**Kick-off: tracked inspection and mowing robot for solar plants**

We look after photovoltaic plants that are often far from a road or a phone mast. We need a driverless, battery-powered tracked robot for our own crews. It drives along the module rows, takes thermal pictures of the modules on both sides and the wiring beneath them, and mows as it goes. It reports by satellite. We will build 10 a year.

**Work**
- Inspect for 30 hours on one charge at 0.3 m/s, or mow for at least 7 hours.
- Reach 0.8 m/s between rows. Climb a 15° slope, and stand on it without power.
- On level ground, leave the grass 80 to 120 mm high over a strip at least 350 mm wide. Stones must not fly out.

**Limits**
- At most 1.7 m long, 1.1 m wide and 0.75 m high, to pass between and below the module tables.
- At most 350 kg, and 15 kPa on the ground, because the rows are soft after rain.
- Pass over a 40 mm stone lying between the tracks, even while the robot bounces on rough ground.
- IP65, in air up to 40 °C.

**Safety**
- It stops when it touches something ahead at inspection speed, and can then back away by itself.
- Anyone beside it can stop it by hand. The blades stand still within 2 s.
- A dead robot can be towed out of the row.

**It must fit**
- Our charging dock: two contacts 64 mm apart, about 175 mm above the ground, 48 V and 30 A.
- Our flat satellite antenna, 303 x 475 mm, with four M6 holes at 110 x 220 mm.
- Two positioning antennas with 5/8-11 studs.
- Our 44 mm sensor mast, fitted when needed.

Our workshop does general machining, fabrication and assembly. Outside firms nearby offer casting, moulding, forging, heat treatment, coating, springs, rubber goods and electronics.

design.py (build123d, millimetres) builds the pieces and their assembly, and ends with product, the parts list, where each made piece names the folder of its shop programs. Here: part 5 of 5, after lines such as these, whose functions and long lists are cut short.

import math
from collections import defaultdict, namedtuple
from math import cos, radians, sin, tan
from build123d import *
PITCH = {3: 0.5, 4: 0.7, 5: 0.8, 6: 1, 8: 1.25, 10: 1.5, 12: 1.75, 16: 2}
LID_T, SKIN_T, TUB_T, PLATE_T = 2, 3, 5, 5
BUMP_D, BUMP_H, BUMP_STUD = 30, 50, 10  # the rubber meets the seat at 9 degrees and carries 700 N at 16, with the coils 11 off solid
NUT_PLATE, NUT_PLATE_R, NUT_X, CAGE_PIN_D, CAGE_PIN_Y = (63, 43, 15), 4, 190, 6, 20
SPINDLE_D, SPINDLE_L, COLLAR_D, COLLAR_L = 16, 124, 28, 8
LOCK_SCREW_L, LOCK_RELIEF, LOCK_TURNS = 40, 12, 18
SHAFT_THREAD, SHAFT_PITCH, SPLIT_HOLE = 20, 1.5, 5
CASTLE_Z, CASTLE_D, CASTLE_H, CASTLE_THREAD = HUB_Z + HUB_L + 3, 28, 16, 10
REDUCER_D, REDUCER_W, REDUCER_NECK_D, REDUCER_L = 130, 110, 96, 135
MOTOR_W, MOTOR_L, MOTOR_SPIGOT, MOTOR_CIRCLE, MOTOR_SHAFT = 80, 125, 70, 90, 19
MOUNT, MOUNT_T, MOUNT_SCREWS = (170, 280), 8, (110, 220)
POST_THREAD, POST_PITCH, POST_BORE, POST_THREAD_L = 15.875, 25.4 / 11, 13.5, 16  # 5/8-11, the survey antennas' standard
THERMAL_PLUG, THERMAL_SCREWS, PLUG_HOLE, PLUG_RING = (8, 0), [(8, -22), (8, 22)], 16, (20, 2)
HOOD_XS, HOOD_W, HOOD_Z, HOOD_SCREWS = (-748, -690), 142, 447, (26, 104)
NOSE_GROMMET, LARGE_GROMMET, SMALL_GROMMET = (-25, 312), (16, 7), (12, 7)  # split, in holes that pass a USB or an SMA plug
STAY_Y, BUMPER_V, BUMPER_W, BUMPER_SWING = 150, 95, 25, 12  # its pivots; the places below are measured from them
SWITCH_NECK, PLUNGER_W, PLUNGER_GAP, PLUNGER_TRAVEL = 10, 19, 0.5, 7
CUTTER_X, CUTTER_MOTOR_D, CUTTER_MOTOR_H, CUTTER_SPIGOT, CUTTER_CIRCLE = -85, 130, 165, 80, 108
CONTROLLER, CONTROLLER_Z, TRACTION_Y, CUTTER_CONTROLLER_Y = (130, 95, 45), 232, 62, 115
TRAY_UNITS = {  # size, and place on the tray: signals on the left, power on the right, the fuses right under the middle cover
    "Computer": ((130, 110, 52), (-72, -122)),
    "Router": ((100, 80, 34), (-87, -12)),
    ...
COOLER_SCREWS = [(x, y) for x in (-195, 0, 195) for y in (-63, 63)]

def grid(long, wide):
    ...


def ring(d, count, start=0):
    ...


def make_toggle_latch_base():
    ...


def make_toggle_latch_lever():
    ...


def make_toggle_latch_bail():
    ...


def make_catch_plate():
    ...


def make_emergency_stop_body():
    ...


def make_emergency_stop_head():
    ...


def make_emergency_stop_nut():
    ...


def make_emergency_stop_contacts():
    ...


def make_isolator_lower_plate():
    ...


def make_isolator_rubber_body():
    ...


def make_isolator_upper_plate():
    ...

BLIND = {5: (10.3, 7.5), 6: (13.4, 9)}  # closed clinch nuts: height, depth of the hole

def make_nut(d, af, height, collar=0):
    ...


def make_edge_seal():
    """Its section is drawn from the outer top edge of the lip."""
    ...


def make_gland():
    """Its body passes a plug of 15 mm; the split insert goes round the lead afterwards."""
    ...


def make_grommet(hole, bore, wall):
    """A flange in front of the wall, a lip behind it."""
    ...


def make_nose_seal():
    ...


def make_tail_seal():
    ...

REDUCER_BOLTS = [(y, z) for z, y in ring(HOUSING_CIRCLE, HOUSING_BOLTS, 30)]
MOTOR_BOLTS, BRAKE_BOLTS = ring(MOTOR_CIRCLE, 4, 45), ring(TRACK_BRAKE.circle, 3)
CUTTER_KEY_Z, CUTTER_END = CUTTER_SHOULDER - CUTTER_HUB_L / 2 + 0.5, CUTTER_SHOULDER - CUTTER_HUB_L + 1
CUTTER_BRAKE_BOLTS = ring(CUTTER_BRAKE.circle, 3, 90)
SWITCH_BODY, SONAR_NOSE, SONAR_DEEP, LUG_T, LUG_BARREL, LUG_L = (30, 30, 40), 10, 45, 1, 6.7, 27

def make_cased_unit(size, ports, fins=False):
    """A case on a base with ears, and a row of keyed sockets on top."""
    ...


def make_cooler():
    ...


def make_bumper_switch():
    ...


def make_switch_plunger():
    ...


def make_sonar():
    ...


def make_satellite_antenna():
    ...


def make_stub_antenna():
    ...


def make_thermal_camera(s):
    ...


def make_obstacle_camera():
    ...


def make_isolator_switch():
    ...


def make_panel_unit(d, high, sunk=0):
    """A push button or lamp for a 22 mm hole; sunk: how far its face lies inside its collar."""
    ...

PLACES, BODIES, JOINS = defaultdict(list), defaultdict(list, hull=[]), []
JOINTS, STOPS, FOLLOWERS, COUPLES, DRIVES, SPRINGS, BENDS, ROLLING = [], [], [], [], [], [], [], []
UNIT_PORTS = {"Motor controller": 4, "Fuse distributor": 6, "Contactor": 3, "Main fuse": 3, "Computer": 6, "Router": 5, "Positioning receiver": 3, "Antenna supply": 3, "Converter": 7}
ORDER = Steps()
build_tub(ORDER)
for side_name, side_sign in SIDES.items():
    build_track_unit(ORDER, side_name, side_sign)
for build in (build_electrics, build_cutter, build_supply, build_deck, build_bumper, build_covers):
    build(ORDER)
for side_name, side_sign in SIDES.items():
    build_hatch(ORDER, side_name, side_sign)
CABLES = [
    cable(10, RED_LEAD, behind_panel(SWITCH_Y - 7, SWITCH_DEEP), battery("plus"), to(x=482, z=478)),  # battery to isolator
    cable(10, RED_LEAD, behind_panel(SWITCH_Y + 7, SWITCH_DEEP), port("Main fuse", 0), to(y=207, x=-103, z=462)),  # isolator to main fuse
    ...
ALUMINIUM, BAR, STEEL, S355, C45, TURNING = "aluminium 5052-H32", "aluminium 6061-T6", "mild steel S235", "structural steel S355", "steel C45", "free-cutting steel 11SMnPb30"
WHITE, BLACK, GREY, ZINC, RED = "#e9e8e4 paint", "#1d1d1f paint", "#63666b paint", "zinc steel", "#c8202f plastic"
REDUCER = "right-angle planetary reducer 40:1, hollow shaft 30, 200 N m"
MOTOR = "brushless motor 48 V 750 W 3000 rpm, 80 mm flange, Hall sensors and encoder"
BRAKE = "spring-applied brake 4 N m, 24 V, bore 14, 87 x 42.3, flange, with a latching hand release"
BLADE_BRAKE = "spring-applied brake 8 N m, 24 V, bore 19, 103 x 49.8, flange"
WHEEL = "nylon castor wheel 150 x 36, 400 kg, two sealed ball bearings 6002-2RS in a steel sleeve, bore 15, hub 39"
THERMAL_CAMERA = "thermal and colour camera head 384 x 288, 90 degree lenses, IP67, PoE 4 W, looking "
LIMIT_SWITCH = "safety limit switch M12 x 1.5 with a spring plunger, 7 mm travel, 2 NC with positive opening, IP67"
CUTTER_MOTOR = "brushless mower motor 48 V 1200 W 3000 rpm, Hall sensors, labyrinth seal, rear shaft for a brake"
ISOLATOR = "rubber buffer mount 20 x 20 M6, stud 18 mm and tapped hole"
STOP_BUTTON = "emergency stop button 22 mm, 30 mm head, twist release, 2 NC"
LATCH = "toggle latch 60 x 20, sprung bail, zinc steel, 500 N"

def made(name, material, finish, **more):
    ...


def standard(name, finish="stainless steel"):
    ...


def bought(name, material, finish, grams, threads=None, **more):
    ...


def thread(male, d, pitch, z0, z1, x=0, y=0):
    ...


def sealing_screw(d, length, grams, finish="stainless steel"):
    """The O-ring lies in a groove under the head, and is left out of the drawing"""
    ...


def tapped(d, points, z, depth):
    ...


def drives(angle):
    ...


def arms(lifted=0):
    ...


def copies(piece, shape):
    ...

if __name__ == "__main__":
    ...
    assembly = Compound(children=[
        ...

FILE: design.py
        *copies("Cooler", make_cooler()),  # Cooler
        *copies("Motor controller", make_cased_unit(CONTROLLER, UNIT_PORTS["Motor controller"], fins=True)),  # Motor controller
        *copies("Fuse distributor", make_cased_unit(TRAY_UNITS["Fuse distributor"][0], UNIT_PORTS["Fuse distributor"])),  # Fuse distributor
        *copies("Contactor", make_cased_unit(TRAY_UNITS["Contactor"][0], UNIT_PORTS["Contactor"])),  # Contactor
        *copies("Main fuse", make_cased_unit(TRAY_UNITS["Main fuse"][0], UNIT_PORTS["Main fuse"])),  # Main fuse
        *copies("Computer", make_cased_unit(TRAY_UNITS["Computer"][0], UNIT_PORTS["Computer"], fins=True)),  # Computer
        *copies("Router", make_cased_unit(TRAY_UNITS["Router"][0], UNIT_PORTS["Router"])),  # Router
        *copies("Positioning receiver", make_cased_unit(TRAY_UNITS["Positioning receiver"][0], UNIT_PORTS["Positioning receiver"])),  # Positioning receiver
        *copies("Antenna supply", make_cased_unit(TRAY_UNITS["Antenna supply"][0], UNIT_PORTS["Antenna supply"])),  # Antenna supply
        *copies("Converter", make_cased_unit(TRAY_UNITS["Converter"][0], UNIT_PORTS["Converter"], fins=True)),  # Converter
        *copies("Isolator foot", make_isolator_lower_plate()),  # Isolator foot
        *copies("Isolator rubber", make_isolator_rubber_body()),  # Isolator rubber
        *copies("Isolator head", make_isolator_upper_plate()),  # Isolator head
        *copies("Satellite antenna", make_satellite_antenna()),  # Satellite antenna
        *copies("Stub antenna", make_stub_antenna()),  # Stub antenna
        *copies("Left thermal camera", make_thermal_camera(-1)),  # Left thermal camera
        *copies("Right thermal camera", make_thermal_camera(1)),  # Right thermal camera
        *copies("Obstacle camera", make_obstacle_camera()),  # Obstacle camera
        *copies("Sonar", make_sonar()),  # Sonar
        *copies("Sonar nut", make_nut(18, 24, 4)),  # Sonar nut
        *copies("Bumper switch", make_bumper_switch()),  # Bumper switch
        *copies("Switch plunger", make_switch_plunger()),  # Switch plunger
        *copies("Isolator switch", make_isolator_switch()),  # Isolator switch
        *copies("Switch nut", make_nut(32, 38, 6)),  # Switch nut
        *copies("Start button", make_panel_unit(27, 18, sunk=3)),  # Start button
        *copies("Signal lamp", make_panel_unit(20, 13)),  # Signal lamp
        *copies("Panel nut", make_nut(22, 27, 5)),  # Panel nut
        *copies("Stop button body", make_emergency_stop_body()),  # Stop button body
        *copies("Stop button head", make_emergency_stop_head()),  # Stop button head
        *copies("Stop button nut", make_emergency_stop_nut()),  # Stop button nut
        *copies("Stop button contacts", make_emergency_stop_contacts()),  # Stop button contacts
        *copies("Latch base", make_toggle_latch_base()),  # Latch base
        *copies("Latch lever", make_toggle_latch_lever()),  # Latch lever
        *copies("Latch bail", make_toggle_latch_bail()),  # Latch bail
        *copies("Catch plate", make_catch_plate()),  # Catch plate
        *copies("Gland", make_gland()),  # Gland
        *copies("Gland nut", make_nut(20, 24, 3)),  # Gland nut
        *copies("Thin nut M12", make_nut(12, 18, 6)),  # Thin nut M12
        *copies("Grommet", make_grommet(*LARGE_GROMMET, SKIN_T)),  # Grommet
        *copies("Antenna grommet", make_grommet(*SMALL_GROMMET, LID_T)),  # Antenna grommet
        *copies("Nose seal", make_nose_seal()),  # Nose seal
        *copies("Tail seal", make_tail_seal()),  # Tail seal
        *copies("Edge seal", make_edge_seal()),  # Edge seal
    ])

    product = {
        "name": "Tracked solar plant inspection robot",
        "yearly": 10,
        "pieces": {
            **made("Tub", ALUMINIUM, BLACK),
            **made("Bow plate", ALUMINIUM, BLACK),
            **made("Brow plate", ALUMINIUM, BLACK),
            **made("Stern plate", ALUMINIUM, BLACK),
            **made("Wall rib", BAR, BLACK),
            **made("Skid", ALUMINIUM, BLACK),
            **made("Front bulkhead", ALUMINIUM, BLACK),
            **made("Rear bulkhead", ALUMINIUM, BLACK),
            **made("Left fender", ALUMINIUM, BLACK),
            **made("Right fender", ALUMINIUM, BLACK),
            **made("Shoulder bracket", ALUMINIUM, BLACK),
            **made("Tail rib", ALUMINIUM, BLACK),
            **made("Battery tray", ALUMINIUM, BLACK),
            **made("Clamp post", BAR, BLACK),
            **made("Clamp bar", S355, ZINC),
            **made("Electronics tray", ALUMINIUM, "aluminium"),
            **made("Control board", "FR4", "green"),
            **made("Charging block", "acetal (POM)", "black plastic"),
            **made("Charging contact", "copper", "nickel"),
            **made("Deck", ALUMINIUM, WHITE),
            **made("Nose cheek", ALUMINIUM, WHITE),
            **made("Tail cheek", ALUMINIUM, WHITE),
            **made("Rear cover", ALUMINIUM, WHITE),
            **made("Middle cover", ALUMINIUM, WHITE),
            **made("Nose cover", ALUMINIUM, WHITE),
            **made("Control panel", ALUMINIUM, WHITE),
            **made("Shoulder hatch", ALUMINIUM, WHITE),
            **made("Hatch coaming", ALUMINIUM, WHITE),
            **made("Antenna mount", ALUMINIUM, WHITE),
            **made("Socket base", ALUMINIUM, WHITE),
            **made("Camera hood", ALUMINIUM, WHITE),
            **made("Antenna bracket", S355, WHITE),
            **made("Latch riser", BAR, WHITE),
            **made("Antenna post", BAR, WHITE),
            **made("Mast socket", BAR, WHITE),
            **made("Cover gasket", "foam", "black foam"),
            **made("Nose gasket", "foam", "black foam"),
            **made("Panel gasket", "foam", "black foam"),
            **made("Hatch gasket", "foam", "black foam"),
            **made("Antenna gasket", "foam", "black foam"),
            **made("Bumper tube", STEEL, GREY),
            **made("Bumper arm", S355, GREY),
            **made("Bumper foot", STEEL, GREY),
            **made("Bumper ear", STEEL, GREY),
            **made("Bumper bush", "stainless steel 303", "stainless steel"),
            **made("Bumper spring", "stainless steel 304", "stainless steel"),
            **made("Outer side plate", STEEL, BLACK),
            **made("Inner side plate", STEEL, BLACK),
            **made("Frame strip", STEEL, BLACK),
            **made("Stop strip", STEEL, BLACK),
            **made("Floor strip", STEEL, BLACK),
            **made("Thrust block", STEEL, BLACK),
            **made("Outrigger tube", STEEL, BLACK),
            **made("Outrigger flange", STEEL, BLACK),
            **made("Slider tube", STEEL, BLACK),
            **made("Slider nut", STEEL, ZINC, threads=[thread(False, SPINDLE_D, PITCH[16], 0, NUT_PLATE[2])]),
            **made("Push tube", STEEL, BLACK),
            **made("Push collar", STEEL, BLACK),
            **made("Idler spring", "spring steel", BLACK),
            **made("Arm sleeve", STEEL, BLACK),
            **made("Spring seat", STEEL, BLACK),
            **made("Rebound bar", STEEL, BLACK),
            **made("Swing arm", S355, BLACK),
            **made("Arm spring", "spring steel", BLACK),
            **made("Rear spring", "spring steel", BLACK),
            **made("Axle", S355, BLACK),
            **made("Tension spindle", C45, ZINC, threads=[thread(True, SPINDLE_D, PITCH[16], COLLAR_L + 8, SPINDLE_L)]),
            **made("Pivot pin", "stainless steel 303", "stainless steel"),
            **made("Sprocket", "wear steel 450 HB", BLACK),
            **made("Sprocket hub", C45, BLACK),
            **made("Bearing housing", BAR, "black anodised aluminium"),
            **made("Shaft spacer", TURNING, ZINC),
            **made("Drive shaft", "alloy steel 42CrMo4", "blackened steel"),
            **made("Cutter hub", C45, ZINC),
            **made("Cutter disc", S355, BLACK),
            **made("Blade", "wear steel 450 HB", "blackened steel"),
            **made("Blade bush", "stainless steel 303", "stainless steel"),
            **made("Shroud plate", STEEL, BLACK),
            **made("Shroud ring", STEEL, BLACK),
            **made("Shroud curtain", "rubber EPDM", "black rubber"),
            "Track": bought("rubber track 200 x 72 x 38, steel cords", "rubber NR", "black rubber", 15000, flexible=True),
            "Wheel": bought(WHEEL, "PA6", "#e6dca4 plastic", 430),
            "Wheel sleeve": bought(WHEEL, "steel", "blackened steel", 95),
            "Wheel core": bought(WHEEL, "steel", "bright steel", 40),
            "Band clamp": bought("worm-drive band clamp 12 wide, 430 to 470, stainless", "stainless steel", "stainless steel", 125, flexible=True),
            "Cap screw M3x8": standard("ISO4762 M3x8"),
            "Cap screw M4x8": standard("ISO4762 M4x8"),
            "Cap screw M4x10": standard("ISO4762 M4x10"),
            "Cap screw M4x50": standard("ISO4762 M4x50"),
            "Cap screw M5x10": standard("ISO4762 M5x10"),
            "Cap screw M5x12": standard("ISO4762 M5x12"),
            "Cap screw M5x20": standard("ISO4762 M5x20"),
            "Cap screw M5x60": standard("ISO4762 M5x60"),
            "Cap screw M6x8": standard("ISO4762 M6x8"),
            "Cap screw M6x16": standard("ISO4762 M6x16"),
            "Cap screw M6x20": standard("ISO4762 M6x20"),
            "Cap screw M8x25": standard("ISO4762 M8x25"),
            "Cap screw M10x16": standard("ISO4762 M10x16"),
            "Cap screw M10x20": standard("ISO4762 M10x20"),
            "Sealing screw M4x10": sealing_screw(4, 10, 1.6),
            "Sealing screw M5x12": sealing_screw(5, 12, 3),
            "Sealing screw M5x20": sealing_screw(5, 20, 4),
            "Sealing screw M6x16": sealing_screw(6, 16, 5.7),
            "Sealing screw M6x20": sealing_screw(6, 20, 6.5),
            "Sealing screw M8x16": sealing_screw(8, 16, 12),
            "Sealing screw M8x30": sealing_screw(8, 30, 17),
            "Cover screw": sealing_screw(6, 12, 5, "blackened steel"),
            "Button screw M3x8": standard("ISO7380 M3x8"),
            "Button screw M8x12": standard("ISO7380 M8x12"),
            "Button screw M8x20": standard("ISO7380 M8x20"),
            "Frame bolt": standard("ISO4017 M10x20", ZINC),
            "Spindle lock screw": standard(f"ISO4762 M6x{LOCK_SCREW_L}"),
            "Hub bolt": standard("ISO4017 M12x45", ZINC),
            "Blade bolt": standard("ISO10642 M10x25", ZINC),
            "Bumper bolt": standard("ISO4017 M10x30"),
            "Cage pin": standard("ISO2338 6x50"),
            "Spindle pin": standard("ISO2338 4x20"),
            "Nut M8": standard("ISO4032 M8"),
            "Lock nut M6": standard("ISO7040 M6"),
            "Lock nut M8": standard("ISO7040 M8"),
            "Lock nut M10": standard("ISO7040 M10"),
            "Lock nut M12": standard("ISO7040 M12"),
            "Dome nut": standard("DIN1587 M12"),
            "Castle nut": bought("castle nut DIN 979 M20 x 1.5", "steel", ZINC, 42, [thread(False, SHAFT_THREAD, SHAFT_PITCH, 0, CASTLE_THREAD)]),
            "Split pin": bought("split pin ISO1234 5 x 40, zinc-plated steel", "mild steel", ZINC, 7, set=True),
            "Washer M6": standard("ISO7089 M6"),
            "Washer M8": standard("ISO7089 M8"),
            "Washer M10": standard("ISO7089 M10"),
            "Washer M12": standard("ISO7089 M12"),
            "Washer M20": standard("ISO7089 M20"),
            "Cutter washer": bought("shaft end washer 8.4 x 32 x 3", "steel", ZINC, 18),
            "Clinch nut M4": standard("CLINCH M4"),
            "Clinch nut M5": standard("CLINCH M5"),
            "Rivet nut M6": bought("blind rivet nut M6 with a closed end and a sealed flat head, grip 0.5 to 3", "stainless steel", "stainless steel", 6, [thread(False, 6, PITCH[6], -4.7, -14)], set=True),
            "Skirt shim": bought("slotted shims for M6, 18 x 18, stacked to fit", "aluminium", "aluminium", 3),
            "Blind nut M5": bought("self-clinching nut M5 with a closed end", "stainless steel", "stainless steel", 3.5, [thread(False, 5, PITCH[5], BLIND[5][1], -0.9)]),
            "Blind nut M6": bought("self-clinching nut M6 with a closed end", "stainless steel", "stainless steel", 8, [thread(False, 6, PITCH[6], BLIND[6][1], -0.9)]),
            "Camera O-ring": standard("ORING 20x2", "black rubber"),
            "Contact O-ring": standard("ORING 8x2", "black rubber"),
            "Block O-ring": bought("O-ring 125 x 2.5, EPDM", "rubber", "black rubber", 2.3),
            "Rubber pad": bought("self-adhesive rubber pad 25 x 10, 60 Shore A", "rubber", "black rubber", 5),
            "Vent": bought("membrane vent M12 x 1.5 with its O-ring, IP67", "PA6", "black plastic", 3, [thread(True, 12, 1.5, 0, -10)]),
            "Standoff M3x10": standard("STANDOFF M3x10"),
            "Standoff M6x18": standard("STANDOFF M6x18"),
            "Standoff M6x20": standard("STANDOFF M6x20"),
            "Rivet": standard("RIVET 3x3"),
            "Drive bearing outer ring": bought("ball bearing 6207-2RS, 35 x 72 x 17", "bearing steel 100Cr6", "bright steel", 200),
            "Drive bearing inner ring": bought("ball bearing 6207-2RS, 35 x 72 x 17", "bearing steel 100Cr6", "bright steel", 90),
            "Shaft seal": bought("rotary shaft seal 50 x 72 x 8, type AS, nbr", "rubber", "black rubber", 37),
            "Shaft circlip": bought("shaft circlip DIN 471 35 x 1.5, groove 33 x 1.6", "spring steel", "blackened spring steel", 4),
            "Shaft key": bought("parallel key DIN6885 A 8 x 7 x 32, steel C45", C45, "bright steel", 13),
            "Cutter key": bought("parallel key DIN6885 A 6 x 6 x 16, steel C45", C45, "bright steel", 4),
            "Pivot bush": bought("flanged plain bush 20 x 23 x 16.5, flange 30, plastic", "filled pa6 with solid lubricant", "dark grey plastic", 3),
            "Bump stop": bought("rubber bump stop 30 x 50, 70 Shore A, bonded steel stud M8 x 10", "rubber NR", "black rubber", 55, [thread(True, 8, 1.25, 0, -BUMP_STUD)]),
            "Reducer case": bought(REDUCER, "cast iron", "dark grey paint", 7000, tapped(6, MOTOR_BOLTS, REDUCER_L, -16) + [{**thread(False, 8, 1.25, 0, 0), "from": [REDUCER_W / 2, y, z], "to": [REDUCER_W / 2 - 20, y, z]} for y, z in REDUCER_BOLTS]),
            "Reducer output": bought(REDUCER, "steel", "bright steel", 950),
            "Reducer input": bought(REDUCER, "steel", "bright steel", 420),

            "Motor stator": bought(MOTOR, "aluminium", BLACK, 2300, tapped(4, BRAKE_BOLTS, MOTOR_L, -12)),
            "Motor rotor": bought(MOTOR, "steel", "bright steel", 950),
            "Brake body": bought(BRAKE, STEEL, ZINC, 876),
            "Brake plate": bought(BRAKE, STEEL, "nitrided grey steel", 207),
            "Brake disc": bought(BRAKE, "steel hub, aluminium disc with linings", "black linings", 80),
            "Brake lever": bought(BRAKE, STEEL, ZINC, 110),
            "Cutter stator": bought(CUTTER_MOTOR, "aluminium", BLACK, 5200, tapped(8, ring(CUTTER_CIRCLE, 4, 45), 0, 18) + tapped(5, CUTTER_BRAKE_BOLTS, CUTTER_MOTOR_H, -14)),
            "Cutter rotor": bought(CUTTER_MOTOR, "steel", "bright steel", 2600, tapped(8, [(0, 0)], CUTTER_END, 22)),
            "Cutter brake body": bought(BLADE_BRAKE, STEEL, ZINC, 1439),
            "Cutter brake plate": bought(BLADE_BRAKE, STEEL, "nitrided grey steel", 348),
            "Cutter brake disc": bought(BLADE_BRAKE, "steel hub, aluminium disc with linings", "black linings", 144),
            "Battery": bought("LiFePO4 battery 51.2 V 150 Ah, steel case, with terminal fuse 150 A, BMS protection, thermistors, CAN and a fused charge port behind a diode", "steel", "dark blue paint", 68000),
            "Terminal boot": bought("insulating boot for a 24 mm battery terminal", "rubber", "black rubber", 6, flexible=True),
            "Cable lug": bought("insulated ring lug M8 for 6 mm2, crimped on its lead", "copper", "tin", 2.5),
            "Cooler": bought("air-to-air heat exchanger 10 W/K with two fans 24 V 24 W, IP65 between its sides", "aluminium", "aluminium", 4500, tapped(5, COOLER_SCREWS, 0, 10)),
            "Motor controller": bought("brushless motor controller 48 V, 30 A, 60 A peak, CAN, with precharge", "aluminium", "aluminium", 750),
            "Fuse distributor": bought("fuse block 80 V with negative bar, three fuses of 50 A", "PA6", "black plastic", 320),
            "Contactor": bought("DC contactor 48 V 150 A, coil 24 V 6 W", "PA6", "black plastic", 430),
            "Main fuse": bought("fuse holder 80 V with main fuse 125 A and auxiliary fuse 10 A", "PA6", "black plastic", 150),
            "Computer": bought("fanless computer 24 V 30 W, CAN, USB and Ethernet", "aluminium", "black anodised aluminium", 1100),
            "Router": bought("Ethernet switch and router 24 V, four ports with PoE", "aluminium", "dark grey paint", 350),
            "Positioning receiver": bought("two-antenna RTK positioning receiver with inertial sensor, USB", "aluminium", "red anodised aluminium", 160),
            "Antenna supply": bought("PoE supply for the satellite antenna, 24 V to 48 V, 100 W", "aluminium", "aluminium", 240),
            "Converter": bought("DC converter 48 V to 24 V, 300 W, five fused outputs", "aluminium", "aluminium", 520),
            "Isolator foot": bought(ISOLATOR, "zinc steel", ZINC, 8.6, [thread(True, 6, 1, 0, -18)]),
            "Isolator rubber": bought(ISOLATOR, "rubber, 55 shore a", "black", 5.6, flexible=True),
            "Isolator head": bought(ISOLATOR, "zinc steel", ZINC, 5.8, [thread(False, 6, 1, 20, 14)]),
            "Satellite antenna": bought("flat satellite antenna for vehicles, PoE 48 V 75 W", "ASA", "white plastic", 2900, tapped(6, grid(*MOUNT_SCREWS), 0, 13)),
            "Stub antenna": bought("helical GNSS antenna 28 x 64, 5/8-11 stud", "ASA", "black plastic", 40, [thread(True, POST_THREAD, POST_PITCH, 0, 4 - POST_THREAD_L)]),
            "Left thermal camera": bought(THERMAL_CAMERA + "left", "aluminium", "black anodised aluminium", 130, tapped(4, THERMAL_SCREWS, 0, 10)),
            "Right thermal camera": bought(THERMAL_CAMERA + "right", "aluminium", "black anodised aluminium", 130, tapped(4, THERMAL_SCREWS, 0, 10)),
            "Obstacle camera": bought("stereo depth camera, IP65, USB", "aluminium", "dark grey paint", 180, tapped(4, grid(*HOOD_SCREWS), 0, -9)),
            "Sonar": bought("ultrasonic sensor M18 x 1 with its O-ring, 24 V, 0.1 to 2 m, IP67", "stainless steel", "stainless steel", 45, [thread(True, 18, 1, 0, -SONAR_DEEP)]),
            "Sonar nut": bought("sensor nut M18 x 1, 24 across flats", "stainless steel", "stainless steel", 7, [thread(False, 18, 1, 0, 4)]),
            "Bumper switch": bought(LIMIT_SWITCH, "zinc", "dark grey paint", 110, [thread(True, 12, 1.5, 0, TUB_T + SWITCH_NECK)]),
            "Switch plunger": bought(LIMIT_SWITCH, "stainless steel", "stainless steel", 7),
            "Isolator switch": bought("battery isolator switch 48 V 200 A, M32 panel mount", "PA6", RED, 220, [thread(True, 32, 1.5, 0, -16)]),
            "Switch nut": bought("panel nut M32 x 1.5 of the isolator switch", "PA6", "black plastic", 5, [thread(False, 32, 1.5, 0, 6)]),
            "Start button": bought("push button 22 mm, flush in a guard collar, 24 V, 1 NO", "PA6", "dark blue plastic", 30, [thread(True, 22, 1.5, 0, -14)]),
            "Signal lamp": bought("LED panel lamp 22 mm, 24 V, IP65", "PC", RED, 20, [thread(True, 22, 1.5, 0, -14)]),
            "Panel nut": bought("panel nut M22 x 1.5", "PA6", "black plastic", 2, [thread(False, 22, 1.5, 0, 5)]),
            "Stop button body": bought(STOP_BUTTON, "pa6", "black plastic", 14, [thread(True, 22, 1.5, -13, -0.5)]),
            "Stop button head": bought(STOP_BUTTON, "pa6", RED, 9),
            "Stop button nut": bought(STOP_BUTTON, "pa6", "grey plastic", 4, [thread(False, 22, 1.5, -8, -2)]),
            "Stop button contacts": bought(STOP_BUTTON, "pa6", "grey plastic", 28),
            "Latch base": bought(LATCH, "zinc steel", ZINC, 4.6),
            "Latch lever": bought(LATCH, "zinc steel", ZINC, 6.6),
            "Latch bail": bought(LATCH, "zinc steel", ZINC, 4.6),
            "Catch plate": bought("hooked keeper 20 x 17 x 2 with slots, for a 2.5 mm bail, zinc steel", "zinc steel", ZINC, 5.4),
            "Gland": bought("cable gland M20 x 1.5 with a split insert for 3 to 4.5 mm, IP67", "PA6", "light grey plastic", 10, [thread(True, 20, 1.5, 0, -9)]),
            "Gland nut": bought("hex lock nut M20x1.5, 24 across flats, 3 high", "brass", "nickel", 5, [thread(False, 20, 1.5, 0, 3)]),
            "Thin nut M12": standard("ISO4035 M12x1.5"),
            "Grommet": bought("split rubber grommet for a 16 mm hole, bore 7, 3 mm wall", "rubber", "black rubber", 1, flexible=True),
            "Antenna grommet": bought("split rubber grommet for a 12 mm hole, bore 7, 2 mm wall", "rubber", "black rubber", 1, flexible=True),
            "Nose seal": bought("self-adhesive EPDM sponge strip 50 x 25, 1.4 m, trimmed to fit", "foam", "black foam", 130),
            "Tail seal": bought("self-adhesive EPDM sponge strip 25 x 25, 0.9 m, trimmed to fit", "foam", "black foam", 65),
            "Edge seal": bought("clip-on EPDM edge seal with a sponge side lip, for 3 mm sheet, 0.95 m", "rubber EPDM", "black rubber", 70, flexible=True),
        },
        "bodies": dict(BODIES),
        "joins": JOINS,
        "joints": JOINTS,
        "stops": STOPS,
        "followers": FOLLOWERS,
        "couples": COUPLES,
        "springs": SPRINGS,
        "bends": BENDS,
        "drives": DRIVES,
        "rolls": {"along": [-1, 0, 0], "wheels": ROLLING, "driven_by": "left outer road wheel 1"},
        # 48 V, from the 51.2 V 150 Ah battery, fused at its terminal: isolator, 125 A main fuse, contactor and fuse block on 25 mm2. From there, 50 A fuses and
        #   2 x 6 mm2 go to each of three controllers (30 A, 60 A peak), and 3 x 4 mm2 on to each motor: 750 W, 18 A, 36 A peak on each track;
        #   1200 W, 28 A, 58 A peak on the cutter, whose Hall wires run in the same cable. The track encoders have a screened cable each.
        # 48 V auxiliary, 10 A fuse, ahead of the contactor: the converter. 48 V charging, 30 A: from the stern contacts, dead unless docked, to the charge port.
        # 24 V, from the converter, 12.5 A in five fused outputs, at most: computer 1.3 A, router with both thermal cameras 0.6 A, satellite antenna 3.5 A,
        #   cooler 1 A, control board 3.2 A. The board switches the contactor's coil (0.25 A), both track brakes (0.85 A each), the cutter's brake (1.05 A)
        #   and two lamps; it feeds and reads both sonars and reads the start button. Once a brake is open, it is held at half its voltage.
        # Stop: two channels, each through one contact of all four stop buttons and both bumper switches, hold two relays on the board. Their contacts, in
        #   series, feed the contactor and the brakes, so either one cuts all three motors and lets all three brakes close, while the computer and the link stay live.
        #   To back off what it has touched, the board bridges the bumper switches, never the stop buttons, for a few seconds; the cutter's brake then stays closed.
        # Signals: CAN from the board, with a TVS array at each plug, to the computer, the three controllers and the battery; Ethernet to the thermal cameras and the satellite antenna;
        #   USB to the positioning receiver and the obstacle camera; a coaxial lead to each stub antenna.
        "cables": CABLES,
        "order": ORDER,
        "show": [
            {"move": {"cutter": -500}, "light": True, "seconds": 0.6},
            *[{"move": {**drives(-110 * k), **arms(k), "cutter": -500 - 700 * k}, "seconds": 0.7, "steady": True} for k in range(1, 6)],
            {"move": {**drives(-565), "bumper": BUMPER_SWING, "cutter": -4300}, "seconds": 0.6},
            {"move": {**drives(-330), "bumper": 0}, "seconds": 1.3},
        ],
        "spec": {"grams": 285000, "volts": 51.2, "watts": 250, "run_hours": 30, "ip": 65},
    }
